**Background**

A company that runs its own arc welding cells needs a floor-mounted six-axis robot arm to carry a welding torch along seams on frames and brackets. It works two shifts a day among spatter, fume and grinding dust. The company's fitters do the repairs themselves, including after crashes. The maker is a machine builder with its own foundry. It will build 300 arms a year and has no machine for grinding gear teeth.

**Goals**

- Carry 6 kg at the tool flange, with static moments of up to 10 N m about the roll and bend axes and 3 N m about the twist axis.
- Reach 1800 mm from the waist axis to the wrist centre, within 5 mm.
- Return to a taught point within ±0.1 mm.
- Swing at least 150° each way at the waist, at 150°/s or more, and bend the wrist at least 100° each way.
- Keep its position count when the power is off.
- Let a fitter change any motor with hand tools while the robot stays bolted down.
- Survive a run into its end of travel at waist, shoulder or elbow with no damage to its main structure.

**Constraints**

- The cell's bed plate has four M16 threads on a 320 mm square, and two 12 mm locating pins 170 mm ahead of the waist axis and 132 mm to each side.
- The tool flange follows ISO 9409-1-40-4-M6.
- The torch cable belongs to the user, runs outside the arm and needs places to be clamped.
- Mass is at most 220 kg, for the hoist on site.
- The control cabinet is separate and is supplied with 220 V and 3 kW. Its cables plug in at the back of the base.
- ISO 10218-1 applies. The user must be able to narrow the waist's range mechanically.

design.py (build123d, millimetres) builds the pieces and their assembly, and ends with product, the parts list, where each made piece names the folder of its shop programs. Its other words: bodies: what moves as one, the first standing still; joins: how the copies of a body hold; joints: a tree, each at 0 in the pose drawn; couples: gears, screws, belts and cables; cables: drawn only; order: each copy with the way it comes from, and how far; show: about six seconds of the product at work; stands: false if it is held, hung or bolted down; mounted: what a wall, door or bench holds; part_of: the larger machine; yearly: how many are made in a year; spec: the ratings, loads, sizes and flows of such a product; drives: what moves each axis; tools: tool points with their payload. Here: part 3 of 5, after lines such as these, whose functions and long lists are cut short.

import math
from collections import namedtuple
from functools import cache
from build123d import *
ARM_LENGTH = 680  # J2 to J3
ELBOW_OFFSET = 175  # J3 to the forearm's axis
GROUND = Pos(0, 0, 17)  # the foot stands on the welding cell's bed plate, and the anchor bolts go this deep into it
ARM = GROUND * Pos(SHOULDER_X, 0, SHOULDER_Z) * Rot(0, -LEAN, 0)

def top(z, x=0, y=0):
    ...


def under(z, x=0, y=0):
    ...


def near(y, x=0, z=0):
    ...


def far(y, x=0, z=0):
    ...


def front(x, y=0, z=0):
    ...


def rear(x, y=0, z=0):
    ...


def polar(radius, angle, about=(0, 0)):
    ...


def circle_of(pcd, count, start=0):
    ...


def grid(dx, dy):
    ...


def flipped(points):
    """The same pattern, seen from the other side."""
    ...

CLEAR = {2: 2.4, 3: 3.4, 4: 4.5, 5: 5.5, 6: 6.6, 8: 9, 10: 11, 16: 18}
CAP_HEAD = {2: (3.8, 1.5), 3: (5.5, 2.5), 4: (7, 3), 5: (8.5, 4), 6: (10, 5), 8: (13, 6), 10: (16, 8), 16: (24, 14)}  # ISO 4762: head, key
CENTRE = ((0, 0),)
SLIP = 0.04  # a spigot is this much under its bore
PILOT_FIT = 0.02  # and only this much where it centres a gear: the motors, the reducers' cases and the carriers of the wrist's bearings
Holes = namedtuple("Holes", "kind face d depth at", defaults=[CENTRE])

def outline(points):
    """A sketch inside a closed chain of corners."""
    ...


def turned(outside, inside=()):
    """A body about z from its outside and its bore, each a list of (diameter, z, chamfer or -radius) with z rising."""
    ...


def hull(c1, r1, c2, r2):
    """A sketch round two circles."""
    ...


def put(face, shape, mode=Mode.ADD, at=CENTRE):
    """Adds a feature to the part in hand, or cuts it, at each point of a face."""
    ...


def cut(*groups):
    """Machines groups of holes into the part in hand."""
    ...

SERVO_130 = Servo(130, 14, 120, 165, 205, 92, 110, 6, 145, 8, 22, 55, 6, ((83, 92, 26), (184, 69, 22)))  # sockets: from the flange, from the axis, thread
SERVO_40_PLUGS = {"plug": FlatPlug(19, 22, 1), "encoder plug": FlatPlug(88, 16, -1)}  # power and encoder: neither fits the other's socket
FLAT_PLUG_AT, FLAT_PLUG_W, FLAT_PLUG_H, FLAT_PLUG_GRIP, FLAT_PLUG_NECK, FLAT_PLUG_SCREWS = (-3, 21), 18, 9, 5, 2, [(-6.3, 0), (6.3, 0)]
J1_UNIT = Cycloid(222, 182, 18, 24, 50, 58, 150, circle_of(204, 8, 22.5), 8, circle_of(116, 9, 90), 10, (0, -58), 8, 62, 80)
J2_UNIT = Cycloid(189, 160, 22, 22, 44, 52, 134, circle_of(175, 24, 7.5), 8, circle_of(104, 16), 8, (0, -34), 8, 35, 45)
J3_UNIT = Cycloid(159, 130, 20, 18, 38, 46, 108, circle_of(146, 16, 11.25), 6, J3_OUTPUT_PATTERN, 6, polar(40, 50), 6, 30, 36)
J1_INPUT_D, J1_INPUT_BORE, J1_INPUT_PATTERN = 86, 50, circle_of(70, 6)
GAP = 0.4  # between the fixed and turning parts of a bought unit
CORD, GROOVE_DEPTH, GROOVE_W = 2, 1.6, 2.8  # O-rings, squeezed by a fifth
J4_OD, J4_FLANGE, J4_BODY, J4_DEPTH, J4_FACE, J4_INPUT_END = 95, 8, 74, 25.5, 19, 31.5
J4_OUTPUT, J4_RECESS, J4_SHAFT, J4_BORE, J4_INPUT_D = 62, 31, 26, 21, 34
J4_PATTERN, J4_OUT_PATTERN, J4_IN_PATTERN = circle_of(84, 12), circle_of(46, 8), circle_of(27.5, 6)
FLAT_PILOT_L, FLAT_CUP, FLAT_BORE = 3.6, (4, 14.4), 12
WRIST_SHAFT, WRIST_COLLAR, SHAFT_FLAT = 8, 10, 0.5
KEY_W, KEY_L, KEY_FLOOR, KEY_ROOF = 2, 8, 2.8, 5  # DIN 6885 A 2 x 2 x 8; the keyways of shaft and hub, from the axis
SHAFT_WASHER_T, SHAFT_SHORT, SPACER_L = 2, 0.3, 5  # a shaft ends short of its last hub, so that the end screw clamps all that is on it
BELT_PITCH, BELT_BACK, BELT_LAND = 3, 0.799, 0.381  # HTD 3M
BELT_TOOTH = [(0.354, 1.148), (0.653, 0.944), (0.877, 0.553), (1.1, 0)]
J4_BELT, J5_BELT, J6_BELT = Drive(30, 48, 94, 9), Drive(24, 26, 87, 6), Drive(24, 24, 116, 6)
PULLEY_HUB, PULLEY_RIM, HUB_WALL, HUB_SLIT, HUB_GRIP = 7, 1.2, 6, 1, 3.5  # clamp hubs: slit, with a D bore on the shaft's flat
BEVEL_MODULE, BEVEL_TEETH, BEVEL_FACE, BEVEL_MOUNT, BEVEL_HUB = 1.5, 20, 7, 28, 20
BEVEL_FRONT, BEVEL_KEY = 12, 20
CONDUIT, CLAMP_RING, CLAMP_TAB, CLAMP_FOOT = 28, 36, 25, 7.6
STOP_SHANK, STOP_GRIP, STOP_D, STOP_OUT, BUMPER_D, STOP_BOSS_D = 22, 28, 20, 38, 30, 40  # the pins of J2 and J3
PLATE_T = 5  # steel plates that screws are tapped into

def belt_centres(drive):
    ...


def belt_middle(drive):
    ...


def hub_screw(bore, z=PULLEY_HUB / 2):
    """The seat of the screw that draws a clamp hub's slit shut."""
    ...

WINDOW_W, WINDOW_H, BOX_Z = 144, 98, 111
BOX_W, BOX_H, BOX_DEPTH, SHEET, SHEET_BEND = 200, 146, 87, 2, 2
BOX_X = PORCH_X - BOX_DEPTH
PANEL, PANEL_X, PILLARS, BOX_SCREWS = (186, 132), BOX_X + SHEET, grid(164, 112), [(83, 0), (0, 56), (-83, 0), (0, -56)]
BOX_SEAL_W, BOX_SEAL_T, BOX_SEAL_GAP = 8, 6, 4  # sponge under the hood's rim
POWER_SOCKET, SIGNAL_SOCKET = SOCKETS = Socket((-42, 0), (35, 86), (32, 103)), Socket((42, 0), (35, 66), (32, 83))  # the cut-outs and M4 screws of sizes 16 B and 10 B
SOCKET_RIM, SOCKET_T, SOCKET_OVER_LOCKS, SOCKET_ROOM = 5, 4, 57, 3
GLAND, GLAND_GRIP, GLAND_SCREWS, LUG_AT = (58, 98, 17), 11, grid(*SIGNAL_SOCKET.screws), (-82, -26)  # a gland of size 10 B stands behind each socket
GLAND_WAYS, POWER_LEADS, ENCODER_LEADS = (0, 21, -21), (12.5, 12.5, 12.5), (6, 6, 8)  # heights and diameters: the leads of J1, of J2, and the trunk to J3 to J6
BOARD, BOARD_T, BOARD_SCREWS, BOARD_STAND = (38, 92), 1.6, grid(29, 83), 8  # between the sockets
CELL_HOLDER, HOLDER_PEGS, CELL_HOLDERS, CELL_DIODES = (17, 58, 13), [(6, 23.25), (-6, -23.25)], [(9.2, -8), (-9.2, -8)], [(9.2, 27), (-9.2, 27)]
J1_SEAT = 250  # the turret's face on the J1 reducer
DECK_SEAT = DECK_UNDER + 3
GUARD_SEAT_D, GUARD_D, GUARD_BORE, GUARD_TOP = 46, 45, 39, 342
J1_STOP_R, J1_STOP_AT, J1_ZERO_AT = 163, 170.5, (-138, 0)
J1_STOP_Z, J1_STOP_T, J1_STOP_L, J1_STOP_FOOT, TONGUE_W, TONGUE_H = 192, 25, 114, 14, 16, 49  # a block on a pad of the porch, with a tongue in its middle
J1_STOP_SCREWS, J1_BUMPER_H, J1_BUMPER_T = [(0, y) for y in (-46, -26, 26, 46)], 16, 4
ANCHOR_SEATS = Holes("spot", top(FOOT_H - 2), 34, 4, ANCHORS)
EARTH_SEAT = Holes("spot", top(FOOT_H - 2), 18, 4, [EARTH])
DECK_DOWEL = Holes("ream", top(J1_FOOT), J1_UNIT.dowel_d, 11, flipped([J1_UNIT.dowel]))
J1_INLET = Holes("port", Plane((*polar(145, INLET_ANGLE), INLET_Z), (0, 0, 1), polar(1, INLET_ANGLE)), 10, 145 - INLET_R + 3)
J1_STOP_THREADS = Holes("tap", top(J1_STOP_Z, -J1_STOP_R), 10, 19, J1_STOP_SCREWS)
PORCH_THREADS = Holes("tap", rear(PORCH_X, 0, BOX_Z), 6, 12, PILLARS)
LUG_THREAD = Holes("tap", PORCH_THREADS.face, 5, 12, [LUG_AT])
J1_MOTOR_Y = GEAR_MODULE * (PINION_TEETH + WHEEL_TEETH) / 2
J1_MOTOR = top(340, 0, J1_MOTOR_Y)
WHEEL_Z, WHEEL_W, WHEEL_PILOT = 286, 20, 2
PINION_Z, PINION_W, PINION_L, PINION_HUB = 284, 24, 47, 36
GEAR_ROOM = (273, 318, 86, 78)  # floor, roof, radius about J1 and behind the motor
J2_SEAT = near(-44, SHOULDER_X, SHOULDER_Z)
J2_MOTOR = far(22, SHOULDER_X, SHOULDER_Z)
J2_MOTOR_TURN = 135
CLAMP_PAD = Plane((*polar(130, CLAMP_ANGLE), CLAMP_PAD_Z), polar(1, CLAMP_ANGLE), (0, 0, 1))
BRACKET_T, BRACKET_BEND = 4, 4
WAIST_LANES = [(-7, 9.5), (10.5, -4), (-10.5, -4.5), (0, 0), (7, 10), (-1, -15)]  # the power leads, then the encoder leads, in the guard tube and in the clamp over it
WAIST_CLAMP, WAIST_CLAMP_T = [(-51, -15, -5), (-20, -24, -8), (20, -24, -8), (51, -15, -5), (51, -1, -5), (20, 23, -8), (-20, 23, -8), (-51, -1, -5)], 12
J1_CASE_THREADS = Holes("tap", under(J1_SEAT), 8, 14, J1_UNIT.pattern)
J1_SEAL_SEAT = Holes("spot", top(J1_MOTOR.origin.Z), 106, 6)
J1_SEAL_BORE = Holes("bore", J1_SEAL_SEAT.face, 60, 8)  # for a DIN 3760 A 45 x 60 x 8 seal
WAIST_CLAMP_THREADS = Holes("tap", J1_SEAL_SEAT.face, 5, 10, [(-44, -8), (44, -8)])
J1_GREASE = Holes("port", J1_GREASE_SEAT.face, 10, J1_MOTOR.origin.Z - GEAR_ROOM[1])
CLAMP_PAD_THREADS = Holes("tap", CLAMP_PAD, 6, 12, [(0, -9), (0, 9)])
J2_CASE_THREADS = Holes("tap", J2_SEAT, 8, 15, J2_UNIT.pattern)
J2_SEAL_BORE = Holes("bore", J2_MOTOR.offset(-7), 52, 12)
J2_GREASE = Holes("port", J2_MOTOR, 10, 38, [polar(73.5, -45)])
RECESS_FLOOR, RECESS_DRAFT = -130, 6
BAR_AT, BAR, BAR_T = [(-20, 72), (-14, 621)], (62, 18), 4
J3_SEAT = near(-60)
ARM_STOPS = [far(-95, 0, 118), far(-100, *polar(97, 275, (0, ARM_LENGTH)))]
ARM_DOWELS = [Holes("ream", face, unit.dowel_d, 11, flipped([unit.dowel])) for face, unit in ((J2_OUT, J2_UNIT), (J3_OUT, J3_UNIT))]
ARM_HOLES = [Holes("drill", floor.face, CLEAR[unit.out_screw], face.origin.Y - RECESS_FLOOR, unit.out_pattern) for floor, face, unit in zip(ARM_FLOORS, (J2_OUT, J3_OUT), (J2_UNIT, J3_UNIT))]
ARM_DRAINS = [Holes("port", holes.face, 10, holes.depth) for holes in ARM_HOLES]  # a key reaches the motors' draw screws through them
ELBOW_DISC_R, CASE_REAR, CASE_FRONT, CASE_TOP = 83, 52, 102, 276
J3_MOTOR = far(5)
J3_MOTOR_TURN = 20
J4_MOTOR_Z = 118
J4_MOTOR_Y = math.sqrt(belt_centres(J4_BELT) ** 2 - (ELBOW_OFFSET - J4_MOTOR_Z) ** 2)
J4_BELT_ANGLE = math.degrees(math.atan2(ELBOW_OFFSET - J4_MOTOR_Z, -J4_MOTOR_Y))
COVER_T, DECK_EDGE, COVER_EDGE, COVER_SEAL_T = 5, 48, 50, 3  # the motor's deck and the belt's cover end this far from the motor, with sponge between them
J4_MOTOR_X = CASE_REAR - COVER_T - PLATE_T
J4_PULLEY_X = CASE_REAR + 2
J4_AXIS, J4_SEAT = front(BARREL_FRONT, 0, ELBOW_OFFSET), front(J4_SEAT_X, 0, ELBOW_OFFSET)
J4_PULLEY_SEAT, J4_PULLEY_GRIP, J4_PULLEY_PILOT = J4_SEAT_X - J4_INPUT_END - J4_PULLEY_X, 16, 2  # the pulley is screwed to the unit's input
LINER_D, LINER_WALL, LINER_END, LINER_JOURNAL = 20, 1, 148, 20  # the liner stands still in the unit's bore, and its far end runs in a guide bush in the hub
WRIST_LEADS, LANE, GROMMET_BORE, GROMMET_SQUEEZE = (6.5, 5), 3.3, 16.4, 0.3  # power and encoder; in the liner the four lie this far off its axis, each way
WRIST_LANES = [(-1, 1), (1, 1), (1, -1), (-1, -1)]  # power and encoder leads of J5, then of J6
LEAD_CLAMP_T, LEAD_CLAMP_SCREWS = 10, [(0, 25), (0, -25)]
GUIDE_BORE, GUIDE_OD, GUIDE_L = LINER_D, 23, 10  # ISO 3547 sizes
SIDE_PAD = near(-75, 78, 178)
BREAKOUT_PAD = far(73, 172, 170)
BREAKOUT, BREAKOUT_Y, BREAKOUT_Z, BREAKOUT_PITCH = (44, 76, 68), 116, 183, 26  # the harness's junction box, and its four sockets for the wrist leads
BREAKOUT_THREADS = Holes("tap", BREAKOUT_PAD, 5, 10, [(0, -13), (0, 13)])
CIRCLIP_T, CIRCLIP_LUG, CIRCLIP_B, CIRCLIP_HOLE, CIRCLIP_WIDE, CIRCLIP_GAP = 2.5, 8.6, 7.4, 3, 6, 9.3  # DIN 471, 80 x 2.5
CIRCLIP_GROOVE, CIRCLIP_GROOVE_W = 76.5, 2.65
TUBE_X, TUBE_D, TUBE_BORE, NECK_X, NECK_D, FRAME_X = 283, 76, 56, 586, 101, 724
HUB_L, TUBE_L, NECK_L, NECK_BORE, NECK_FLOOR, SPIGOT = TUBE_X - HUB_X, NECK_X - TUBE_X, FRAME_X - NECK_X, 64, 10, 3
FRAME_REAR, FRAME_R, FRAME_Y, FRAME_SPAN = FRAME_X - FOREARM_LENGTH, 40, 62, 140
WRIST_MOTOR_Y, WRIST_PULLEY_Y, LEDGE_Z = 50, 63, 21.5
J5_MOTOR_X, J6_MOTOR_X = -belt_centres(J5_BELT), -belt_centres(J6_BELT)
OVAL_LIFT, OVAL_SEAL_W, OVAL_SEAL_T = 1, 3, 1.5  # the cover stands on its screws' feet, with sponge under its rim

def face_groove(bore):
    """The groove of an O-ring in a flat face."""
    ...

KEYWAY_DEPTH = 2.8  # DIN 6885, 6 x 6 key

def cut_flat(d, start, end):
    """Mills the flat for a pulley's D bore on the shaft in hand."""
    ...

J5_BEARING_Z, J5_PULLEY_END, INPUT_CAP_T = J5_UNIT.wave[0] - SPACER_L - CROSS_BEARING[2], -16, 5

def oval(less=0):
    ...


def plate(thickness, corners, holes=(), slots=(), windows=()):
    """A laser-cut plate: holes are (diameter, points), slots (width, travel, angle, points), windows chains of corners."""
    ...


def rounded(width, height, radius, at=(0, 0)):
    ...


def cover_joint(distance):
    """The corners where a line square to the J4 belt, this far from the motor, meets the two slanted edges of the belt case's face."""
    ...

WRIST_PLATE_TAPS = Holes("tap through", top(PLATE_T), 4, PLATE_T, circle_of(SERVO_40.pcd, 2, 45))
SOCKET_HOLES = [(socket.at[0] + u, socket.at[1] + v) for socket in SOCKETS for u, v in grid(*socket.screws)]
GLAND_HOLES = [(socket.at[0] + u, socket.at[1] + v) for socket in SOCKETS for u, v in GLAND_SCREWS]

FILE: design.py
def bent(thickness, radius, angle, length, leg):
    """A bend and the leg after it: it starts at y = 0 in a sheet on z = 0, runs from x = 0 to length, and folds up."""
    hinge = Axis((0, 0, radius + thickness), (1, 0, 0))
    with BuildPart() as part:
        with BuildSketch(Plane.XZ, mode=Mode.PRIVATE) as edge:
            Rectangle(length, thickness, align=Align.MIN)
        revolve(edge.sketch.face(), hinge, angle)
        add(plate(thickness, leg).rotate(hinge, angle))
    return part.part


def leg_face(thickness, radius, angle):
    """Where the leg after such a bend lies."""
    return Pos(0, 0, radius + thickness) * Rot(angle, 0, 0) * Pos(0, 0, -radius - thickness)


BOX_FLAT = (BOX_W - 2 * (SHEET + SHEET_BEND), BOX_H - 2 * (SHEET + SHEET_BEND))
BOX_LEG = BOX_DEPTH - BOX_SEAL_GAP - SHEET - SHEET_BEND
BOX_WINDOWS = [rounded(SOCKET_OVER_LOCKS + 2 * SOCKET_ROOM, socket.screws[1] + 2 * (SOCKET_RIM + SOCKET_ROOM), 6, (-socket.at[0], socket.at[1])) for socket in SOCKETS]
BOX_BACK = dict(thickness=SHEET, corners=grid(*BOX_FLAT), holes=[(CLEAR[4], BOX_SCREWS), (12, PILLARS)], windows=BOX_WINDOWS)
BOX_EAR = SHEET_BEND - 0.2


def box_side(length):
    return [(0, 0), (length, 0), (length + BOX_EAR, 2), (length + BOX_EAR, BOX_LEG), (-BOX_EAR, BOX_LEG), (-BOX_EAR, 2)]


def make_connector_box():
    with BuildPart() as part:
        add(plate(**BOX_BACK))
        for turn, (length, across) in zip((0, 90, 180, 270), (BOX_FLAT, BOX_FLAT[::-1]) * 2):
            add(Rot(0, 0, turn) * Pos(-length / 2, across / 2) * bent(SHEET, SHEET_BEND, 90, length, box_side(length)))
    return part.part


# conduit brackets: a foot, one bend from x = 0 to width, and a leg with the clamp's hole
Bracket = namedtuple("Bracket", "foot holes width angle leg clamp")
TURRET_BRACKET = Bracket([(0, 0), (0, -22, -4), (36, -22, -4), (36, 0)], (CLEAR[6], [(9, -12), (27, -12)]), 36, 90, [(0, 0), (36, 0), (36, 44, -8), (0, 44, -8)], (20, 32))
ELBOW_BRACKET = Bracket([(0, 0), (0, -51, -3), (146, -51, -3), (146, -9, -3), (58, -9, -2), (58, 0)], (CLEAR[5], [(134, -20), (112, -20)]), 58, 30, [(0, 0), (58, 0), (58, 36, -5), (0, 36, -5)], (14, 14))


def clamp_hole(spec):
    return Holes("drill", Plane(leg_face(BRACKET_T, BRACKET_BEND, spec.angle) * Rot(180, 0, 0)), CLEAR[6], BRACKET_T, flipped([spec.clamp]))


def bracket(spec):
    with BuildPart() as part:
        add(plate(BRACKET_T, spec.foot, [spec.holes]))
        add(bent(BRACKET_T, BRACKET_BEND, spec.angle, spec.width, spec.leg))
        cut(clamp_hole(spec))
    return part.part


def make_turret_bracket():
    return bracket(TURRET_BRACKET)


def make_elbow_bracket():
    return bracket(ELBOW_BRACKET)


def make_battery_board():
    return plate(BOARD_T, rounded(*BOARD, 2), [(3.2, BOARD_SCREWS), (2.6, [(u + du, v + dv) for u, v in CELL_HOLDERS for du, dv in HOLDER_PEGS])])


# ================================================================ bought parts, drawn to their catalogue sizes
def hexagon(face, flats, depth, mode=Mode.SUBTRACT):
    with BuildSketch(face) as sketch:
        RegularPolygon(flats / 2, 6, major_radius=False)
    extrude(sketch.sketch, depth, mode=mode)


@cache
def cap_screw(d, length):  # ISO 4762
    head, key = CAP_HEAD[d]
    with BuildPart() as part:
        add(turned([(d, -length, min(0.12 * d, 0.6)), (d, 0), (head, 0), (head, d, 0.09 * d)]))
        hexagon(top(d), key, -0.55 * d)
    return part.part


@cache
def lock_nut():  # ISO 7040 M6
    with BuildPart() as part:
        hexagon(top(0), 10, 5.2, Mode.ADD)
        add(turned([(11.8, 0, 1), (11.8, 5.2, 1)], [(6, 0), (6, 5.2)]), mode=Mode.INTERSECT)
        add(turned([(9.4, 5.2), (9.4, 7, 0.7)], [(6, 5.2), (6, 7)]))
    return part.part


@cache
def parallel_key():  # DIN 6885 A
    with BuildPart() as part:
        with BuildSketch():
            SlotOverall(KEY_L, KEY_W)
        extrude(amount=KEY_W)
    return part.part


def cut_hub_keyway(start, end):
    put(top(start), Box(KEY_ROOF, KEY_W, end - start, align=(Align.MIN, Align.CENTER, Align.MIN), mode=Mode.PRIVATE), Mode.SUBTRACT)


@cache
def dowel(d, length):  # ISO 2338
    return turned([(d, 0, 0.1 * d), (d, length, 0.1 * d)])


@cache
def washer(bore, outside, thickness):
    return turned([(outside, 0), (outside, thickness)], [(bore, 0), (bore, thickness)])


@cache
def o_ring(bore, cord):
    with BuildPart() as part:
        Torus((bore + cord) / 2, cord / 2)
    return part.part


@cache
def bearing_ring(size, outer):
    bore, od, width = size
    section = (od - bore) / 2
    (d0, d1), track = (od - 0.6 * section, od) if outer else (bore, bore + 0.6 * section), bore + 0.35 * section
    with BuildPart() as part:
        add(turned([(d1, 0, 0.2), (d1, width, 0.2)], [(d0, 0, 0.2), (d0, width, 0.2)]))
        if outer:  # its balls, cage and shields
            add(turned([(d0 + 0.5, 0.4), (d0 + 0.5, width - 0.4)], [(bore + 0.6 * section + 0.1, 0.4), (bore + 0.6 * section + 0.1, width - 0.4)]))
            add(turned([(d0, 0.3 * width), (d0, 0.7 * width)], [(track + 0.1, 0.3 * width), (track + 0.1, 0.7 * width)]))
        else:  # the deep groove that the balls run in
            put(top(0.3 * width - 0.05), washer(track, od, 0.4 * width + 0.1), Mode.SUBTRACT)
    return part.part


@cache
def lip_seal(bore, od, width):
    r, h = bore / 2, (od - bore) / 2
    ring = [(0.93, 0), (1, 0.1), (1, 0.9), (0.93, 1), (0.76, 1), (0.72, 0.95), (0.72, 0.28)]
    lip = [(0.3, 0.28), (0.25, 0.42), (0.3, 0.56), (0.36, 0.8), (0.3, 0.95), (0.23, 0.95), (0, 0.72), (0.205, 0.28), (0.22, 0)]
    with BuildPart() as part:
        revolve(Plane.XZ * outline([(r + a * h, b * width) for a, b in ring] + [(r + a * width, b * width) for a, b in lip]), Axis.Z)
    return part.part


@cache
def grease_plug():  # DIN 906 M10 x 1; its taper is left out
    with BuildPart() as part:
        add(turned([(10, -8, 0.6), (10, 0, 0.6)]))
        hexagon(top(0), 5, -4)
    return part.part


@cache
def pillar(flats, length, d, stud):
    """A hexagon pillar with a stud below and a thread above."""
    with BuildPart() as part:
        hexagon(top(0), flats, length, Mode.ADD)
        add(turned([(d, -stud, 0.3), (d, 0)]))
        put(top(length), turned([(d, -min(2.5 * d, length - 2)), (d, 0)]), Mode.SUBTRACT)
    return part.part


@cache
def bumper():
    """Its bore is a millimetre under its pin."""
    return turned([(BUMPER_D, 2 - STOP_OUT, 0.8), (BUMPER_D, 0, 0.8)], [(STOP_D - 1, 2 - STOP_OUT), (STOP_D - 1, 0)])


def make_j1_bumper():
    return plate(J1_BUMPER_T, grid(J1_STOP_T - 1, J1_BUMPER_H))


def make_guide_bush():
    return turned([(GUIDE_OD, 0), (GUIDE_OD, GUIDE_L, 0.5)], [(GUIDE_BORE, 0, 0.4), (GUIDE_BORE, GUIDE_L)])


def make_liner_grommet():
    """It is pushed into the liner's front mouth, where the leads turn against it; its lip passes through the guide bush."""
    shank = LINER_D - 2 * LINER_WALL + GROMMET_SQUEEZE
    return turned([(shank, -8, 0.3), (shank, 0), (LINER_D - 0.4, 0), (LINER_D - 0.4, 2.5, -0.3)], [(GROMMET_BORE, -8, -0.4), (GROMMET_BORE, 2.5, -1.2)])


def lead_clamp(corners, lanes):
    """A split block with a grommet for each wrist lead."""
    return plate(LEAD_CLAMP_T, corners, [(CLEAR[4], LEAD_CLAMP_SCREWS), *((d + 0.2, [lane]) for lane, d in zip(lanes, 2 * WRIST_LEADS))])


def make_hub_circlip():  # DIN 471
    inner, across = CIRCLIP_GROOVE / 2, (CIRCLIP_GAP + CIRCLIP_WIDE) / 2
    with BuildPart() as part:
        with BuildSketch() as flat:
            with Locations((0, 0.2 * CIRCLIP_B)):
                Circle(inner + 0.8 * CIRCLIP_B)  # it thins toward its lugs
            with Locations((-across, -0.6 * inner), (across, -0.6 * inner)):
                Rectangle(CIRCLIP_WIDE, inner + CIRCLIP_LUG, align=(Align.CENTER, Align.MAX))
            Circle(inner + CIRCLIP_LUG, mode=Mode.INTERSECT)
            Circle(inner, mode=Mode.SUBTRACT)
            Rectangle(CIRCLIP_GAP, inner + 2 * CIRCLIP_LUG, align=(Align.CENTER, Align.MAX), mode=Mode.SUBTRACT)
            fillet(flat.vertices(), 0.15 * CIRCLIP_B)
            down = math.sqrt((inner + CIRCLIP_LUG - CIRCLIP_HOLE) ** 2 - across**2)
            with Locations((-across, -down), (across, -down)):
                Circle(CIRCLIP_HOLE / 2, mode=Mode.SUBTRACT)  # for the pliers
        extrude(amount=CIRCLIP_T)
    return part.part


# sponge strips are drawn at their free thickness
def make_box_seal():
    width, height = BOX_W - SHEET, BOX_H - SHEET
    return plate(BOX_SEAL_T, grid(width + BOX_SEAL_W, height + BOX_SEAL_W), windows=[grid(width - BOX_SEAL_W, height - BOX_SEAL_W)])


def make_elbow_seal():
    """It lies along the deck's edge."""
    start, end = (Vector(p[:2]) for p in cover_joint(DECK_EDGE))
    out = Vector(polar(COVER_SEAL_T, J4_BELT_ANGLE))
    start, end = start + (end - start) * 0.02, end - (end - start) * 0.03
    return plate(COVER_T, [tuple(p)[:2] for p in (start, end, end + out, start + out)])


@cache
def make_wrist_seal():
    with BuildPart() as part:
        with BuildSketch():
            add(oval(-1))
            add(oval(OVAL_SEAL_W - 1), mode=Mode.SUBTRACT)
        extrude(amount=OVAL_SEAL_T)
    return part.part


def cable_gland(leads):
    """A split frame with a grommet for each cable; it takes the screws and cut-out of size 10 B."""
    width, height, depth = GLAND
    with BuildPart() as part:
        add(plate(depth, rounded(width, height, 6), [(CLEAR[4], GLAND_SCREWS), *((d + 0.2, [(0, v)]) for v, d in zip(GLAND_WAYS, leads))]))
        cut(Holes("spot", top(GLAND_GRIP), 8, depth - GLAND_GRIP, GLAND_SCREWS))
    return part.part


def make_waist_clamp():
    """It bridges the guard tube's mouth, and holds each lead clear of it."""
    with BuildPart() as part:
        add(plate(WAIST_CLAMP_T, WAIST_CLAMP, [(CLEAR[5], WAIST_CLAMP_THREADS.at), *((d + 0.2, [lane]) for lane, d in zip(WAIST_LANES, POWER_LEADS + ENCODER_LEADS))]))
        cut(Holes("drill", under(0), GUARD_D + 5, 3))
    return part.part


def make_cell_holder():
    """A trough for an AA cell; its pegs stand in the board's holes."""
    width, length, height = CELL_HOLDER
    with BuildPart() as part:
        add(plate(height, rounded(width, length, 1)))
        add(Pos(0, 0, 2) * plate(height, grid(15, 52)), mode=Mode.SUBTRACT)
        put(top(0), turned([(2.4, -BOARD_T), (2.4, 1)]), at=HOLDER_PEGS)
    return part.part


def make_cell_diode():
    return plate(2.3, grid(4.5, 2.6))


LUG_PALM, LUG_T, LUG_END, LUG_TUBE = 8.5, 1.7, 15.75, 4.8


def make_earth_lug():
    """The wire leaves along +x."""
    with BuildPart() as part:
        add(plate(LUG_T, [(-LUG_PALM / 2, -LUG_PALM / 2, -4), (5, -LUG_PALM / 2), (9.5, -1.5), (9.5, 1.5), (5, LUG_PALM / 2), (-LUG_PALM / 2, LUG_PALM / 2, -4)], [(5.3, CENTRE)]))
        put(front(LUG_END, 0, LUG_TUBE / 2 + 0.1), turned([(LUG_TUBE, -8), (LUG_TUBE, 0)], [(0, -8), (0, -7), (3.1, -7), (3.1, 0)]))
    return part.part


CLAMP_AXIS = (-CLAMP_TAB, 0, CLAMP_RING / 2)


@cache
def conduit_clamp():
    """Its screw is on z, and the conduit runs along y; the rib that sits in a corrugation is left out."""
    with BuildPart() as part:
        with BuildSketch(Plane.XZ):
            with Locations(CLAMP_AXIS[::2]):
                Circle(CLAMP_RING / 2)
            add(outline([(-CLAMP_TAB - 10, 0), (7, 0), (7, CLAMP_FOOT), (-CLAMP_TAB - 10, CLAMP_FOOT)]))
            with Locations(CLAMP_AXIS[::2]):
                Circle(CONDUIT / 2 + 0.5, mode=Mode.SUBTRACT)
        extrude(amount=8, both=True)
        cut(Holes("drill", top(CLAMP_FOOT), CLEAR[6], CLAMP_FOOT))
    return part.part


def servo_rotor_profile(m, gap=0):
    """Encoder disc, brake disc, rotor and shaft; a keyed shaft has a shoulder."""
    d, rotor, brake = m.shaft + 2 * gap, 0.5 * m.side + 2 * gap, 0.62 * m.side + 2 * gap
    disc, pad, end = m.brake + 0.4 * (m.length - m.brake), (m.stator + m.brake) / 2, m.stator - 0.1 * m.side
    return [(0.4 * m.cap + 2 * gap, -disc - 2 - gap), (0.4 * m.cap + 2 * gap, -disc + gap), (d, -disc + gap), (d, -pad - 3 - gap), (brake, -pad - 3 - gap), (brake, -pad + gap), (d, -pad + gap),
            (d, -end - gap), (rotor, -end - gap), (rotor, -m.flange - 8 + gap), (d, -m.flange - 8 + gap),
            *([(d, m.pilot_h + 1), (d + 6, m.pilot_h + 1), (d + 6, m.pilot_h + 3), (d, m.pilot_h + 3)] if m.key else []), (d, m.shaft_l, 0.5)]


def servo_section(m):
    """The square case with its corners relieved for the screws."""
    half, corner = m.side / 2, (m.pcd / 2 - CAP_HEAD[m.screw][0] / 2 - 0.5) * math.sqrt(2) - m.side / 2
    return outline([(*tuple(Vector(u, v).rotate(Axis.Z, turn))[:2], -0.05 * m.side) for turn in (0, 90, 180, 270) for u, v in ((half, -corner), (half, corner))])


def servo_socket(m, k):
    back, out, thread = m.sockets[k]
    return front(out, 0, -back), thread


def flat_socket(plug):
    return Holes("tap through", far(FLAT_PLUG_AT[1], FLAT_PLUG_AT[0], -plug.back), 2, 6.5, FLAT_PLUG_SCREWS)


def flat_insert(plug, more=0):
    """The raised insert of a flat socket; one corner is cut off as its key."""
    corners = grid(7 + more, plug.length - 6 + more)
    return plate(3 + more, [(*corners[0], 2), *corners[1:]])


def servo_sockets(m, start, end):
    for plug in () if m.sockets else SERVO_40_PLUGS.values():
        if start < plug.back < end:
            threads = flat_socket(plug)
            put(threads.face.offset(-10), plate(10, rounded(FLAT_PLUG_W, plug.length, 2)))
            put(threads.face, flat_insert(plug))
            cut(threads)
    for k, (back, out, thread) in enumerate(m.sockets):
        if start < back < end:
            face = servo_socket(m, k)[0]
            add(face.location * Pos(0, 0, -out + 0.3 * m.side) * plate(out - 0.3 * m.side, rounded(thread + 10, thread + 10, 2)))
            put(face, turned([(thread, 0), (thread, 0.4 * thread, 0.4)]))


@cache
def servo_case(m):
    """Flange and stator; the shaft points to +z."""
    with BuildPart() as part:
        with BuildSketch():
            RectangleRounded(m.side, m.side, 0.14 * m.side)
        extrude(amount=-m.flange)
        extrude(top(-m.flange) * servo_section(m), m.stator - m.flange, dir=(0, 0, -1))
        add(turned([(m.pilot - PILOT_FIT, 0), (m.pilot - PILOT_FIT, m.pilot_h, 0.5)]))
        servo_sockets(m, 0, m.stator)
        add(turned(servo_rotor_profile(m, GAP)), mode=Mode.SUBTRACT)
        cut(Holes("drill", top(0), CLEAR[m.screw], m.flange, circle_of(m.pcd, 4, 45)))
    return part.part


@cache
def servo_tail(m):
    """The brake's housing and the encoder's cap."""
    with BuildPart() as part:
        extrude(top(-m.stator) * servo_section(m), m.brake - m.stator, dir=(0, 0, -1))
        chamfer(part.faces().sort_by(Axis.Z)[0].edges(), 0.02 * m.side)
        add(turned([(m.cap, -m.length, -0.05 * m.side), (m.cap, -m.brake)]))
        servo_sockets(m, m.stator, m.length)
        add(turned(servo_rotor_profile(m, GAP)), mode=Mode.SUBTRACT)
    return part.part


def draw_thread(m):
    return Holes("tap through", top(m.shaft_l), 6 if m.shaft > 20 else 5, 20)


@cache
def servo_rotor(m):
    with BuildPart() as part:
        add(turned(servo_rotor_profile(m)))
        if m.key:  # the DIN 6885 key that comes with it
            with BuildSketch(front(0, 0, m.shaft_l / 2 + 3)):
                SlotOverall(m.shaft_l - 14, m.key, rotation=90)
            extrude(amount=m.shaft / 2 + KEYWAY_DEPTH - 0.3)
            cut(draw_thread(m))
        else:
            cut_flat(m.shaft, 8, m.shaft_l)
    return part.part


PLUGS = {26: (69, 40), 22: (68, 42), 17: (24, 28), 12: (18, 20)}  # by thread: reach to the elbow, and drop after it


@cache
def angle_plug(thread):
    """A keyed right-angle plug with its coupling nut on z and its cable leaving toward -y."""
    reach, drop = PLUGS[thread]
    d, bend = thread, 0.6 * thread
    with BuildPart() as part:
        nut = [(d + 6, 0, 0.5), (d + 6, 0.55 * d, 0.5), (d + 1, 0.55 * d)]
        collar = [(d + 1, reach - bend - 0.8 * d), (d + 6, reach - bend - 0.8 * d, 1), (d + 6, reach - bend - 0.3 * d, 1), (d, reach - bend - 0.3 * d)] if reach > 2 * d else [(d, 0.6 * d)]
        add(turned([*nut, *collar, (d, reach - bend)], [(d, 0), (d, 0.45 * d), (0, 0.45 * d), (0, reach - bend)]))
        with BuildSketch(top(reach - bend), mode=Mode.PRIVATE) as section:
            Circle(d / 2)
        revolve(section.sketch.face(), Axis((0, -bend, reach - bend), (1, 0, 0)), 90)
        put(near(0, 0, reach), turned([(d, bend), (d, 0.5 * drop), (d + 6, 0.5 * drop, 0.5), (d + 6, 0.8 * drop, 0.5), (0.8 * d, 0.8 * drop), (0.8 * d, drop)]))
        if reach > 2 * d:  # the ears of its cable clamp
            add(near(-0.85 * drop, 0, reach).location * plate(0.15 * drop, rounded(10, d + 18, 3)))
    return part.part


@cache
def flat_plug(plug):
    """It is pushed down on its socket and held by two screws."""
    with BuildPart() as part:
        add(plate(FLAT_PLUG_H, rounded(FLAT_PLUG_W, plug.length, 2), [(CLEAR[2], FLAT_PLUG_SCREWS)]))
        put((far if plug.way > 0 else near)(plug.way * plug.length / 2, 0, FLAT_PLUG_H / 2), turned([(8.5, 0), (8, FLAT_PLUG_NECK)]))
        add(flat_insert(plug, 0.2), mode=Mode.SUBTRACT)
        cut(Holes("spot", top(FLAT_PLUG_GRIP), 4.2, FLAT_PLUG_H, FLAT_PLUG_SCREWS))
    return part.part


ROUND_PLUGS, ROUND_THREAD = {12: 36, 8: 28}, 6  # by thread: length


@cache
def round_plug(d):
    length = ROUND_PLUGS[d]
    return turned([(d + 3, 0, 0.3), (d + 3, 11, 0.5), (d + 1, 11), (d + 1, 0.7 * length, -2), (d / 2 + 3, length)], [(d, 0), (d, ROUND_THREAD + 0.5), (0, ROUND_THREAD + 0.5), (0, length)])


def cycloid_output_profile(u, gap=0):
    """The carrier, with the race of its main bearings."""
    d = u.output - SLIP + 2 * gap
    return [(d, -u.rear), (d, -4 - gap), (d + 10, -4 - gap), (d + 10, u.flange + gap), (d, u.flange + gap), (d, u.face, 0.6)]


def cycloid_case(u):
    with BuildPart() as part:
        add(turned([(u.spigot - PILOT_FIT, -u.rear, 0.6), (u.spigot - PILOT_FIT, 0), (u.od, 0, 0.5), (u.od, u.flange, 0.5), (u.spigot, u.flange), (u.spigot, u.case, 1)]))
        add(turned(cycloid_output_profile(u, GAP)), mode=Mode.SUBTRACT)
        put(top(-8), washer(u.spigot - 2 * GROOVE_DEPTH, u.spigot, GROOVE_W), Mode.SUBTRACT)  # groove of its O-ring
        cut(Holes("drill", top(u.flange), CLEAR[u.screw], u.flange, u.pattern))
    return part.part


def cycloid_threads(u):
    return Holes("tap through", top(u.face), u.out_screw, 2.5 * u.out_screw, u.out_pattern)


def cycloid_output(u):
    with BuildPart() as part:
        d = u.hollow + 2 * GAP
        add(turned(cycloid_output_profile(u), [(d, -u.rear), (d, -12 - GAP), (d + 8, -12 - GAP), (d + 8, -4 + GAP), (d, -4 + GAP), (d, u.face)]))
        cut(cycloid_threads(u), Holes("ream", top(u.face), u.dowel_d, 10, [u.dowel]))
        put(top(u.face - GROOVE_DEPTH), face_groove(u.ring), Mode.SUBTRACT)
    return part.part


def cycloid_input(u, motor, motor_z, end):
    """The input gear, bored and keyed for the motor's shaft."""
    d, start, floor = u.hollow, motor_z + motor.pilot_h + 3, motor_z + motor.shaft_l
    with BuildPart() as part:
        hole = CLEAR[draw_thread(motor).d]
        add(turned([(d, start, 0.8), (d, -12), (d + 8, -12), (d + 8, -4), (d, -4), (d, end, 0.5)], [(motor.shaft, start, 0.5), (motor.shaft, floor), (hole, floor), (hole, end)]))
        with Locations((0, 0, start)):
            Box(motor.shaft / 2 + KEYWAY_DEPTH, motor.key, floor - start, align=(Align.MIN, Align.CENTER, Align.MIN), mode=Mode.SUBTRACT)
    return part.part


J1_INPUT_Z = J1_SEAT - WHEEL_Z - WHEEL_PILOT
J1_INPUT_THREADS = Holes("tap through", under(J1_INPUT_Z), 5, 13, J1_INPUT_PATTERN)


def make_j1_reducer_input():
    d = J1_UNIT.hollow
    with BuildPart() as part:
        add(turned([(J1_INPUT_D, J1_INPUT_Z, 0.5), (J1_INPUT_D, -J1_UNIT.rear - 3), (d, -J1_UNIT.rear - 3), (d, -12), (d + 8, -12), (d + 8, -4), (d, -4), (d, 40)], [(J1_INPUT_BORE, J1_INPUT_Z), (J1_INPUT_BORE, 40)]))
        cut(J1_INPUT_THREADS)
    return part.part


J4_OUT_THREADS = Holes("tap through", top(J4_FACE), 4, 6, J4_OUT_PATTERN)
J4_IN_THREADS = Holes("tap through", under(-J4_INPUT_END), 3, 4.5, J4_IN_PATTERN)


def make_j4_reducer_case():
    with BuildPart() as part:
        add(turned([(J4_BODY, -J4_DEPTH, 0.8), (J4_BODY, 0), (J4_OD, 0), (J4_OD, J4_FLANGE, 0.5), (J4_BODY, J4_FLANGE), (J4_BODY, J4_FACE - 1, 0.8)],
                   [(J4_SHAFT + 2 * GAP, -J4_DEPTH), (J4_SHAFT + 2 * GAP, 2), (J4_OUTPUT + 2 * GAP, 2), (J4_OUTPUT + 2 * GAP, J4_FACE - 1)]))
        cut(Holes("drill", top(J4_FLANGE), 3.5, J4_FLANGE, J4_PATTERN))
    return part.part


def make_j4_reducer_output():
    with BuildPart() as part:
        add(turned([(J4_OUTPUT, 2.3, 0.5), (J4_OUTPUT, J4_FACE, 0.5)], [(J4_SHAFT + 2 * GAP, 2.3), (J4_SHAFT + 2 * GAP, J4_FACE - 1), (J4_RECESS, J4_FACE - 1), (J4_RECESS, J4_FACE)]))
        cut(J4_OUT_THREADS)
    return part.part


def make_j4_reducer_input():
    with BuildPart() as part:
        add(turned([(J4_INPUT_D, -J4_INPUT_END, 0.3), (J4_INPUT_D, -J4_DEPTH - GAP), (J4_SHAFT, -J4_DEPTH - GAP), (J4_SHAFT, J4_FACE + 1, 0.5)], [(J4_BORE, -J4_INPUT_END), (J4_BORE, J4_FACE + 1)]))
        cut(J4_IN_THREADS)
    return part.part


def flat_case(u):
    """Circular spline and outer race; the input side lies on z = 0."""
    d = u.output + 2 * GAP
    with BuildPart() as part:
        add(turned([(u.od - PILOT_FIT, 0, 0.3), (u.od - PILOT_FIT, u.case, 0.5)], [(u.pilot, 0, 0.4), (u.pilot, FLAT_PILOT_L), (d, FLAT_PILOT_L), (d, u.case)]))
        cut(Holes("drill", top(u.case), CLEAR[3], u.case, u.pattern))
    return part.part


def flat_threads(u):
    return Holes("tap through", top(u.face), u.out_screw, 2 * u.out_screw + 1, u.out_pattern)


def flat_output(u):
    """Flexspline and inner race."""
    cup = u.output - 6 + 2 * GAP
    with BuildPart() as part:
        add(turned([(u.output - SLIP, FLAT_CUP[0]), (u.output - SLIP, u.face, 0.4)], [(cup, FLAT_CUP[0]), (cup, FLAT_CUP[1]), (FLAT_BORE, FLAT_CUP[1]), (FLAT_BORE, u.face, 0.5)]))
        cut(flat_threads(u))
    return part.part


def flat_input(u):
    """The wave generator, bored and keyed for its shaft."""
    start, end = u.wave
    hub = [(16, start, 0.3), (16, FLAT_CUP[0])] if start < FLAT_CUP[0] else []
    with BuildPart() as part:
        add(turned([*hub, (u.output - 6, FLAT_CUP[0]), (u.output - 6, end)], [(WRIST_SHAFT, start, 0.3), (WRIST_SHAFT, end, 0.3)]))
        cut_hub_keyway(start, end)
    return part.part


def pulley_d(teeth):
    return teeth * BELT_PITCH / math.pi - 2 * BELT_LAND


def toothed_rim(drive, driven, turn):
    """A pulley without its hub and bore; the belt runs off at the angle turn. A motor's pulley has no outer flange, so that the belt slides onto it."""
    teeth = drive[driven]
    slope = math.asin((drive.motor_teeth - drive.driven_teeth) * BELT_PITCH / math.tau / belt_centres(drive))
    first_groove = turn + 90 - math.degrees(slope) + 360 / teeth * (0.5 + driven * belt_centres(drive) * math.cos(slope) / BELT_PITCH)
    d, z0 = pulley_d(teeth), PULLEY_HUB + PULLEY_RIM
    z1 = z0 + drive.width + 1
    with BuildPart() as part:
        add(turned([(d + 4, PULLEY_HUB), (d + 4, z0), (d, z0), (d, z1), *([(d + 4, z1), (d + 4, z1 + PULLEY_RIM)] if driven else [])]))
        with BuildSketch(top(z0)):
            with PolarLocations(d / 2, teeth, first_groove):
                Polygon((0.3, 1.25), (-0.6, 0.98), (-1.28, 0.55), (-1.28, -0.55), (-0.6, -0.98), (0.3, -1.25), align=None)
        extrude(amount=z1 - z0, mode=Mode.SUBTRACT)
    return part.part


def hub_thread(bore):
    seat = hub_screw(bore)
    return Holes("tap through", seat.offset(-HUB_GRIP - HUB_SLIT / 2), 3, math.sqrt((bore / 2 + HUB_WALL) ** 2 - (seat.origin.X + 1.5) ** 2) - HUB_SLIT / 2)


def pulley(drive, driven, bore, turn=0):
    """A pulley with a clamp hub; its flat is on +x and its slit on -x."""
    hub, seat = bore + 2 * HUB_WALL, hub_screw(bore)
    with BuildPart() as part:
        add([toothed_rim(drive, driven, turn), turned([(hub, 0), (hub, PULLEY_HUB)])])
        with BuildSketch():
            Circle(bore / 2)
            with Locations((bore / 2 - SHAFT_FLAT, 0)):
                Rectangle(2, bore, align=(Align.MIN, Align.CENTER), mode=Mode.SUBTRACT)
        extrude(amount=2 * belt_middle(drive), mode=Mode.SUBTRACT)
        for z, width, height in ((0, HUB_SLIT, PULLEY_HUB), (PULLEY_HUB - 0.4, hub + 1, 0.4)):  # a saw cut frees the slit half of the hub from the rim
            with Locations((0, 0, z)):
                Box(hub, width, height, align=(Align.MAX, Align.CENTER, Align.MIN), mode=Mode.SUBTRACT)
        cut(Holes("spot", seat, 5.8, hub), Holes("drill", seat, CLEAR[3], HUB_GRIP), hub_thread(bore))
    return part.part


J4_PULLEY_HOLES = Holes("drill", under(J4_PULLEY_SEAT - J4_PULLEY_GRIP), CLEAR[3], J4_PULLEY_GRIP, J4_IN_PATTERN)


def make_j4_pulley():
    """Its hub is centred on the J4 unit's input, and screwed to its end."""
    hub, end = J4_INPUT_D + 6, J4_PULLEY_SEAT + J4_PULLEY_PILOT
    with BuildPart() as part:
        add([toothed_rim(J4_BELT, True, J4_BELT_ANGLE), turned([(hub, belt_middle(J4_BELT)), (hub, end, 0.5)])])
        cut(Holes("drill", top(end), J4_BORE, end), Holes("bore", top(end), J4_INPUT_D + PILOT_FIT, J4_PULLEY_PILOT), Holes("spot", J4_PULLEY_HOLES.face, J4_INPUT_D, PULLEY_HUB), J4_PULLEY_HOLES)
    return part.part


def make_j5_pulley():
    """It is keyed, and its small boss bears on the input bearing's inner ring."""
    boss, washer_seat, end = FRAME_Y - J5_BEARING_Z - WRIST_PULLEY_Y, FRAME_Y - J5_PULLEY_END - WRIST_PULLEY_Y, 2 * belt_middle(J5_BELT) - PULLEY_HUB
    with BuildPart() as part:
        add([toothed_rim(J5_BELT, True, 0), turned([(11, boss), (11, PULLEY_HUB)])])
        cut(Holes("drill", top(end), WRIST_SHAFT, end), Holes("spot", top(washer_seat), 12, end))
        cut_hub_keyway(boss, end)
    return part.part


def belt(drive):
    """An endless belt round the motor's pulley at the origin and the driven one on +x."""
    r1, r2 = (n * BELT_PITCH / math.tau for n in drive[:2])
    c = belt_centres(drive)
    a = math.asin((r1 - r2) / c)
    run, wrap = c * math.cos(a), r2 * (math.pi - 2 * a)

    def point(s, h):
        if s < run:
            return (r1 + h) * math.sin(a) + s * math.cos(a), (r1 + h) * math.cos(a) - s * math.sin(a)
        if s < run + wrap:
            return polar(r2 + h, math.degrees(math.pi / 2 - a - (s - run) / r2), (c, 0))
        if (s := s - run - wrap) < run:
            return c + (r2 + h) * math.sin(a) - s * math.cos(a), -(r2 + h) * math.cos(a) - s * math.sin(a)
        return polar(r1 + h, math.degrees(a - math.pi / 2 - (s - run) / r1))

    half = [(u, -BELT_LAND - depth) for u, depth in BELT_TOOTH]
    teeth = [point((k + 0.5) * BELT_PITCH + u, h) for k in range(drive.belt_teeth) for u, h in [(-u, h) for u, h in half[::-1]] + half]
    with BuildPart() as part:
        back = hull((0, 0), r1 + BELT_BACK, (c, 0), r2 + BELT_BACK)
        extrude(Face(back.outer_wire(), [Wire.make_polygon(teeth)]), drive.width / 2, both=True)
    return part.part


@cache
def mitre_gear():
    """The apex of its pitch cone is the origin, and a gap lies on +x."""
    m, cone = BEVEL_MODULE, BEVEL_MODULE * BEVEL_TEETH / math.sqrt(2)
    base, inner = cone * math.cos(math.radians(20)), 1 - BEVEL_FACE / cone
    on_back = lambda h, k=1: (k * (cone + h) / math.sqrt(2), k * (cone - h) / math.sqrt(2))  # radius and z, h above the pitch cone
    roll = lambda r: math.tan(a := math.acos(min(base / r, 1))) - a
    gap = lambda h: (cone + h) * ((math.pi * m / 2 + 0.12) / (2 * cone) - roll(cone) + roll(cone + h))
    heights = [-1.25 * m, -0.6 * m, 0, 0.5 * m, 1.15 * m]
    flank = [(h, -gap(h)) for h in heights] + [(h, gap(h)) for h in heights[::-1]]
    ends = [Wire.make_polygon([(on_back(h, k)[0], k * w, on_back(h, k)[1]) for h, w in flank]) for k in (inner - 0.1, 1.12)]
    blank = [(WRIST_SHAFT / 2, BEVEL_FRONT), (7, BEVEL_FRONT), on_back(-2.4 * m, inner), on_back(m, inner), on_back(m), on_back(-2.4 * m), (BEVEL_HUB / 2, 18), (BEVEL_HUB / 2, BEVEL_MOUNT), (WRIST_SHAFT / 2, BEVEL_MOUNT)]
    with BuildPart() as part:
        revolve(Plane.XZ * outline(blank), Axis.Z)
        with PolarLocations(0, BEVEL_TEETH):
            add(Solid.make_loft(ends, True), mode=Mode.SUBTRACT)
        cut_hub_keyway(BEVEL_FRONT, BEVEL_MOUNT)
    return part.part


def bulkhead_socket(socket):
    """A heavy-duty insert in a low panel frame, with the lugs that its hood is locked to; its flange lies on z = 0 and its contacts face +z."""
    (width, length), rows = socket.cut, socket.cut[1] // 7
    with BuildPart() as part:
        add(plate(SOCKET_T, rounded(*(size + 2 * SOCKET_RIM for size in socket.screws), 4), [(CLEAR[4], grid(*socket.screws))]))
        add([Pos(0, 0, -22) * plate(32, rounded(width - 1, length - 1, 3)), plate(9, rounded(SOCKET_OVER_LOCKS, 16, 6))])
        add(Pos(0, 0, 3) * plate(7, rounded(width - 7, length - 8, 2)), mode=Mode.SUBTRACT)
        cut(Holes("drill", top(3), 2.5, 8, [(6 * (i - 1.5), 6 * (k - (rows - 1) / 2)) for i in range(4) for k in range(rows)]))
    return part.part


BREAKOUT_PLUGS = (12, 8, 12, 8)  # the threads of the wrist leads' plugs
BREAKOUT_SOCKETS = [rear(-BREAKOUT[0] / 2, BREAKOUT_PAD.origin.Z - BREAKOUT_Z - high * BREAKOUT_PITCH / 2, BREAKOUT_Y - BREAKOUT_PAD.origin.Y - side * BREAKOUT_PITCH / 2) for side, high in WRIST_LANES]


def make_harness_breakout():
    with BuildPart() as part:
        add(plate(BREAKOUT[2], rounded(*BREAKOUT[:2], 6)))
        fillet(part.faces().sort_by(Axis.Z)[-1].edges(), 4)
        for face, d in zip(BREAKOUT_SOCKETS, BREAKOUT_PLUGS):
            put(face, turned([(d, 0), (d, ROUND_THREAD, 0.3)]))
        cut(Holes("drill", top(8), CLEAR[5], 8, BREAKOUT_THREADS.at), Holes("spot", top(8), 10, BREAKOUT[2], BREAKOUT_THREADS.at))
    return part.part

# ================================================================ where each copy stands
AT, BODIES = {}, {}


def copies(name):
    return [f"{name}-{k + 1}" for k in range(len(AT[name]))]


def place(body, frame, places):
    """Notes the places of copies on one body: each is a face, a place, or a list of them, in that frame."""
    for name, spots in places.items():
        spots = spots if isinstance(spots, list) else [spots]
        AT[name] = [frame * (s.location if isinstance(s, Plane) else s) for s in spots]
        BODIES.setdefault(body, []).extend(copies(name))


def on(face, points, lift=0):
    face = face.location if isinstance(face, Plane) else face
    return [face * Pos(u, v, lift) for u, v in points]


def over(holes, lift=0):
    return on(holes.face, holes.at, lift)


def motor(name, m, at, turns=(180, 180)):
    """A servo motor's fixed parts, screws and plugs."""
    parts = {f"{name} motor": at, f"{name} brake and encoder": at}
    if not m.sockets:
        sockets = {f"{name} {kind}": at * flat_socket(plug).face.location for kind, plug in SERVO_40_PLUGS.items()}
        return {**parts, **sockets, f"{name} motor screw": on(at * under(-m.flange).location, flipped(WRIST_PLATE_TAPS.at)),
                f"{name} plug screw": [screw for face in sockets.values() for screw in on(face, FLAT_PLUG_SCREWS, FLAT_PLUG_GRIP)]}
    plugs = {f"{name} {kind} plug": at * servo_socket(m, k)[0].location * Rot(0, 0, turns[k]) for k, kind in enumerate(("power", "encoder"))}
    return {**parts, **plugs, f"{name} motor screw": on(at * under(-m.flange).location, circle_of(m.pcd, 4, 45))}


def shaft_end(name, face):
    """The washer and the screw that clamp the hubs on a wrist shaft."""
    return {f"{name} washer": face, f"{name} screw": face.offset(SHAFT_WASHER_T)}


FLIP = Rot(180, 0, 0)
J1_CASE, J2_CASE, J3_CASE = under(J1_SEAT).location, J2_SEAT.location, J3_SEAT.location
J2_CARRIER, J3_CARRIER = near(J2_SEAT.origin.Y).location, near(J3_SEAT.origin.Y, 0, ARM_LENGTH).location
M1, M2, M3 = (face.location * FLIP * Rot(0, 0, turn) for face, turn in ((J1_MOTOR, 180), (J2_MOTOR, J2_MOTOR_TURN), (J3_MOTOR, J3_MOTOR_TURN)))
M4, M5, M6 = front(J4_MOTOR_X, J4_MOTOR_Y, J4_MOTOR_Z).location, near(-WRIST_MOTOR_Y, J5_MOTOR_X).location, far(WRIST_MOTOR_Y, J6_MOTOR_X).location
J2_REACH, J3_REACH = J2_MOTOR.origin.Y - J2_SEAT.origin.Y, J3_MOTOR.origin.Y - J3_SEAT.origin.Y
J2_INPUT_END, J3_INPUT_END, J3_PLUG_TURN = 19, 5, 40
J4_UNIT, J4_PULLEY, J4_DRIVER = J4_SEAT.location, front(J4_PULLEY_X, 0, ELBOW_OFFSET).location, front(J4_PULLEY_X, J4_MOTOR_Y, J4_MOTOR_Z).location
J5_DRIVER, J6_DRIVER = near(-WRIST_PULLEY_Y, J5_MOTOR_X).location, far(WRIST_PULLEY_Y, J6_MOTOR_X).location
J5_INPUT, J6_TURN = far(-FRAME_Y).location, Rot(0, 0, 180 / BEVEL_TEETH)
PORCH_FACE, PANEL_FACE, PANEL_BACK, BOX_FACE = PORCH_THREADS.face, rear(PANEL_X, 0, BOX_Z), front(PANEL_X + PLATE_T, 0, BOX_Z), front(BOX_X, 0, BOX_Z)
LUG = over(LUG_THREAD, PLATE_T)[0] * Rot(0, 0, 90)
TURRET_BRACKET_AT = CLAMP_PAD.location * Rot(0, 0, -90) * Pos(-TURRET_BRACKET.width / 2, 12)
ELBOW_BRACKET_AT = Plane((201, SIDE_PAD.origin.Y - BRACKET_T, 204), (-1, 0, 0), (0, 1, 0)).location
TURRET_CLAMP = TURRET_BRACKET_AT * over(clamp_hole(TURRET_BRACKET))[0] * Rot(0, 0, 235)
ELBOW_CLAMP = ELBOW_BRACKET_AT * over(clamp_hole(ELBOW_BRACKET))[0] * Rot(0, 0, 155)
BARS = on(near(RECESS_FLOOR), BAR_AT)
ARM_CLAMPS = [bar * Pos(CLAMP_TAB, 0, BAR_T) for bar in BARS]
OVALS = [near(-FRAME_Y).location, far(FRAME_Y).location]
SPIGOT_RING, FACE_RING = Pos(0, 0, GROOVE_W / 2 - 8), Pos(0, 0, -GROOVE_DEPTH / 2)
TONGUE_FACES = [face(side * TONGUE_W / 2, -J1_STOP_R, J1_STOP_Z + TONGUE_H - 1 - J1_BUMPER_H / 2) for face, side in ((near, -1), (far, 1))]
PINS_IN_ARM, CASE_FACE = [face.location * FLIP for face in ARM_STOPS], front(CASE_REAR - COVER_T)
COVER_OUTSIDE, NECK_INSIDE = rear(CASE_REAR - COVER_T, 0, ELBOW_OFFSET), rear(FRAME_X + SPIGOT - NECK_FLOOR)

place("base", GROUND, {
    "Pedestal": Location(), "Anchor washer": over(ANCHOR_SEATS), "Anchor bolt": over(ANCHOR_SEATS, 3), "Earth washer": over(EARTH_SEAT), "Earth screw": over(EARTH_SEAT, 1.6),
    "J1 inlet plug": J1_INLET.face.offset(-0.5), "J1 guard tube": top(DECK_SEAT), "J1 dowel": over(DECK_DOWEL, -11),
    "J1 reducer output": J1_CASE, "J1 output O-ring": J1_CASE * Pos(0, 0, J1_UNIT.face) * FACE_RING, "J1 output screw": on(under(DECK_SEAT), J1_UNIT.out_pattern),
    "J1 stop": front(-J1_STOP_R - J1_STOP_T / 2, 0, J1_STOP_Z), "J1 bumper": TONGUE_FACES, "J1 stop screw": over(J1_STOP_THREADS, J1_STOP_FOOT),
    "Box seal": PORCH_FACE, "Gland plate": PORCH_FACE, "Cable gland": on(PORCH_FACE, [POWER_SOCKET.at], PLATE_T), "Encoder gland": on(PORCH_FACE, [SIGNAL_SOCKET.at], PLATE_T),
    "Gland screw": on(PORCH_FACE, GLAND_HOLES, PLATE_T + GLAND_GRIP),
    "Earth lug": LUG, "Earth lug washer": LUG * Pos(0, 0, LUG_T), "Earth lug screw": LUG * Pos(0, 0, LUG_T + 1),
    "Box pillar": over(PORCH_THREADS, PLATE_T), "Connector plate": PANEL_FACE.offset(-PLATE_T), "Plate screw": on(PANEL_FACE, PILLARS),
    "Connector box": BOX_FACE, "Box washer": on(PANEL_FACE, BOX_SCREWS, SHEET), "Box screw": on(PANEL_FACE, BOX_SCREWS, SHEET + 1),
    "Power socket": on(PANEL_FACE, [POWER_SOCKET.at]), "Signal socket": on(PANEL_FACE, [SIGNAL_SOCKET.at]), "Socket screw": on(PANEL_FACE, SOCKET_HOLES, SOCKET_T),
    "Board pillar": on(PANEL_BACK, BOARD_SCREWS), "Battery board": PANEL_BACK.offset(BOARD_STAND),
    "Cell holder": on(PANEL_BACK, CELL_HOLDERS, BOARD_STAND + BOARD_T), "Cell diode": on(PANEL_BACK, CELL_DIODES, BOARD_STAND + BOARD_T), "Board screw": on(PANEL_BACK, BOARD_SCREWS, BOARD_STAND + BOARD_T)})
place("turret", GROUND, {
    "Turret": Location(), "J1 reducer case": J1_CASE, "J1 case O-ring": J1_CASE * SPIGOT_RING, "J1 case screw": over(J1_CASE_THREADS, J1_UNIT.flange), "J1 seal": J1_SEAL_BORE.face.location * FLIP,
    "Centre gear outer ring": top(GEAR_ROOM[1]), "Waist clamp": J1_SEAL_SEAT.face, "Waist clamp screw": over(WAIST_CLAMP_THREADS, WAIST_CLAMP_T),
    "J1 grease plug": over(J1_GREASE), "J1 motor O-ring": J1_MOTOR.location * FACE_RING, **motor("J1", SERVO_130, M1),
    "J2 reducer case": J2_CASE, "J2 case O-ring": J2_CASE * SPIGOT_RING, "J2 case screw": over(J2_CASE_THREADS, J2_UNIT.flange), "J2 seal": J2_SEAL_BORE.face.offset(-5).location * FLIP,
    "J2 grease plug": over(J2_GREASE), **motor("J2", SERVO_130, M2),
    "Turret bracket": TURRET_BRACKET_AT, "Turret bracket screw": over(CLAMP_PAD_THREADS, BRACKET_T), "Turret clamp": TURRET_CLAMP, "Turret clamp screw": TURRET_CLAMP * Pos(0, 0, CLAMP_FOOT),
    "Turret clamp nut": TURRET_CLAMP * under(-BRACKET_T).location})
place("j1 gear", GROUND, {"J1 reducer input": J1_CASE, "Centre gear": top(WHEEL_Z), "Centre gear screw": on(top(WHEEL_Z + WHEEL_W), J1_INPUT_PATTERN), "Centre gear inner ring": top(GEAR_ROOM[1])})
place("j1 rotor", GROUND, {
    "J1 rotor": M1, "Pinion": top(PINION_Z, 0, J1_MOTOR_Y).location * Rot(0, 0, 180), "End washer": under(PINION_Z, 0, J1_MOTOR_Y), "Pinion screw": under(PINION_Z - 3, 0, J1_MOTOR_Y)})
place("j2 rotor", GROUND * M2, {"J2 rotor": Location(), "J2 reducer input": top(J2_REACH), "J2 sealing ring": top(J2_REACH + J2_INPUT_END), "J2 draw screw": top(J2_REACH + J2_INPUT_END + 1)})
place("lower arm", ARM, {
    "Lower arm": Location(), "J2 reducer output": J2_CARRIER, "J2 output O-ring": J2_CARRIER * Pos(0, 0, J2_UNIT.face) * FACE_RING, "J2 output screw": over(ARM_HOLES[0]), "J2 dowel": over(ARM_DOWELS[0], -11),
    "J3 reducer output": J3_CARRIER, "J3 output O-ring": J3_CARRIER * Pos(0, 0, J3_UNIT.face) * FACE_RING, "J3 output screw": over(ARM_HOLES[1]), "J3 dowel": over(ARM_DOWELS[1], -11),
    "Drain plug": [holes.face for holes in ARM_DRAINS], "Arm stop pin": PINS_IN_ARM, "Arm bumper": PINS_IN_ARM,
    "Clamp bar": BARS, "Bar screw": [bar * Pos(-CLAMP_TAB, 0, BAR_T) for bar in BARS], "Arm clamp": ARM_CLAMPS, "Arm clamp screw": [clamp * Pos(0, 0, CLAMP_FOOT) for clamp in ARM_CLAMPS]})
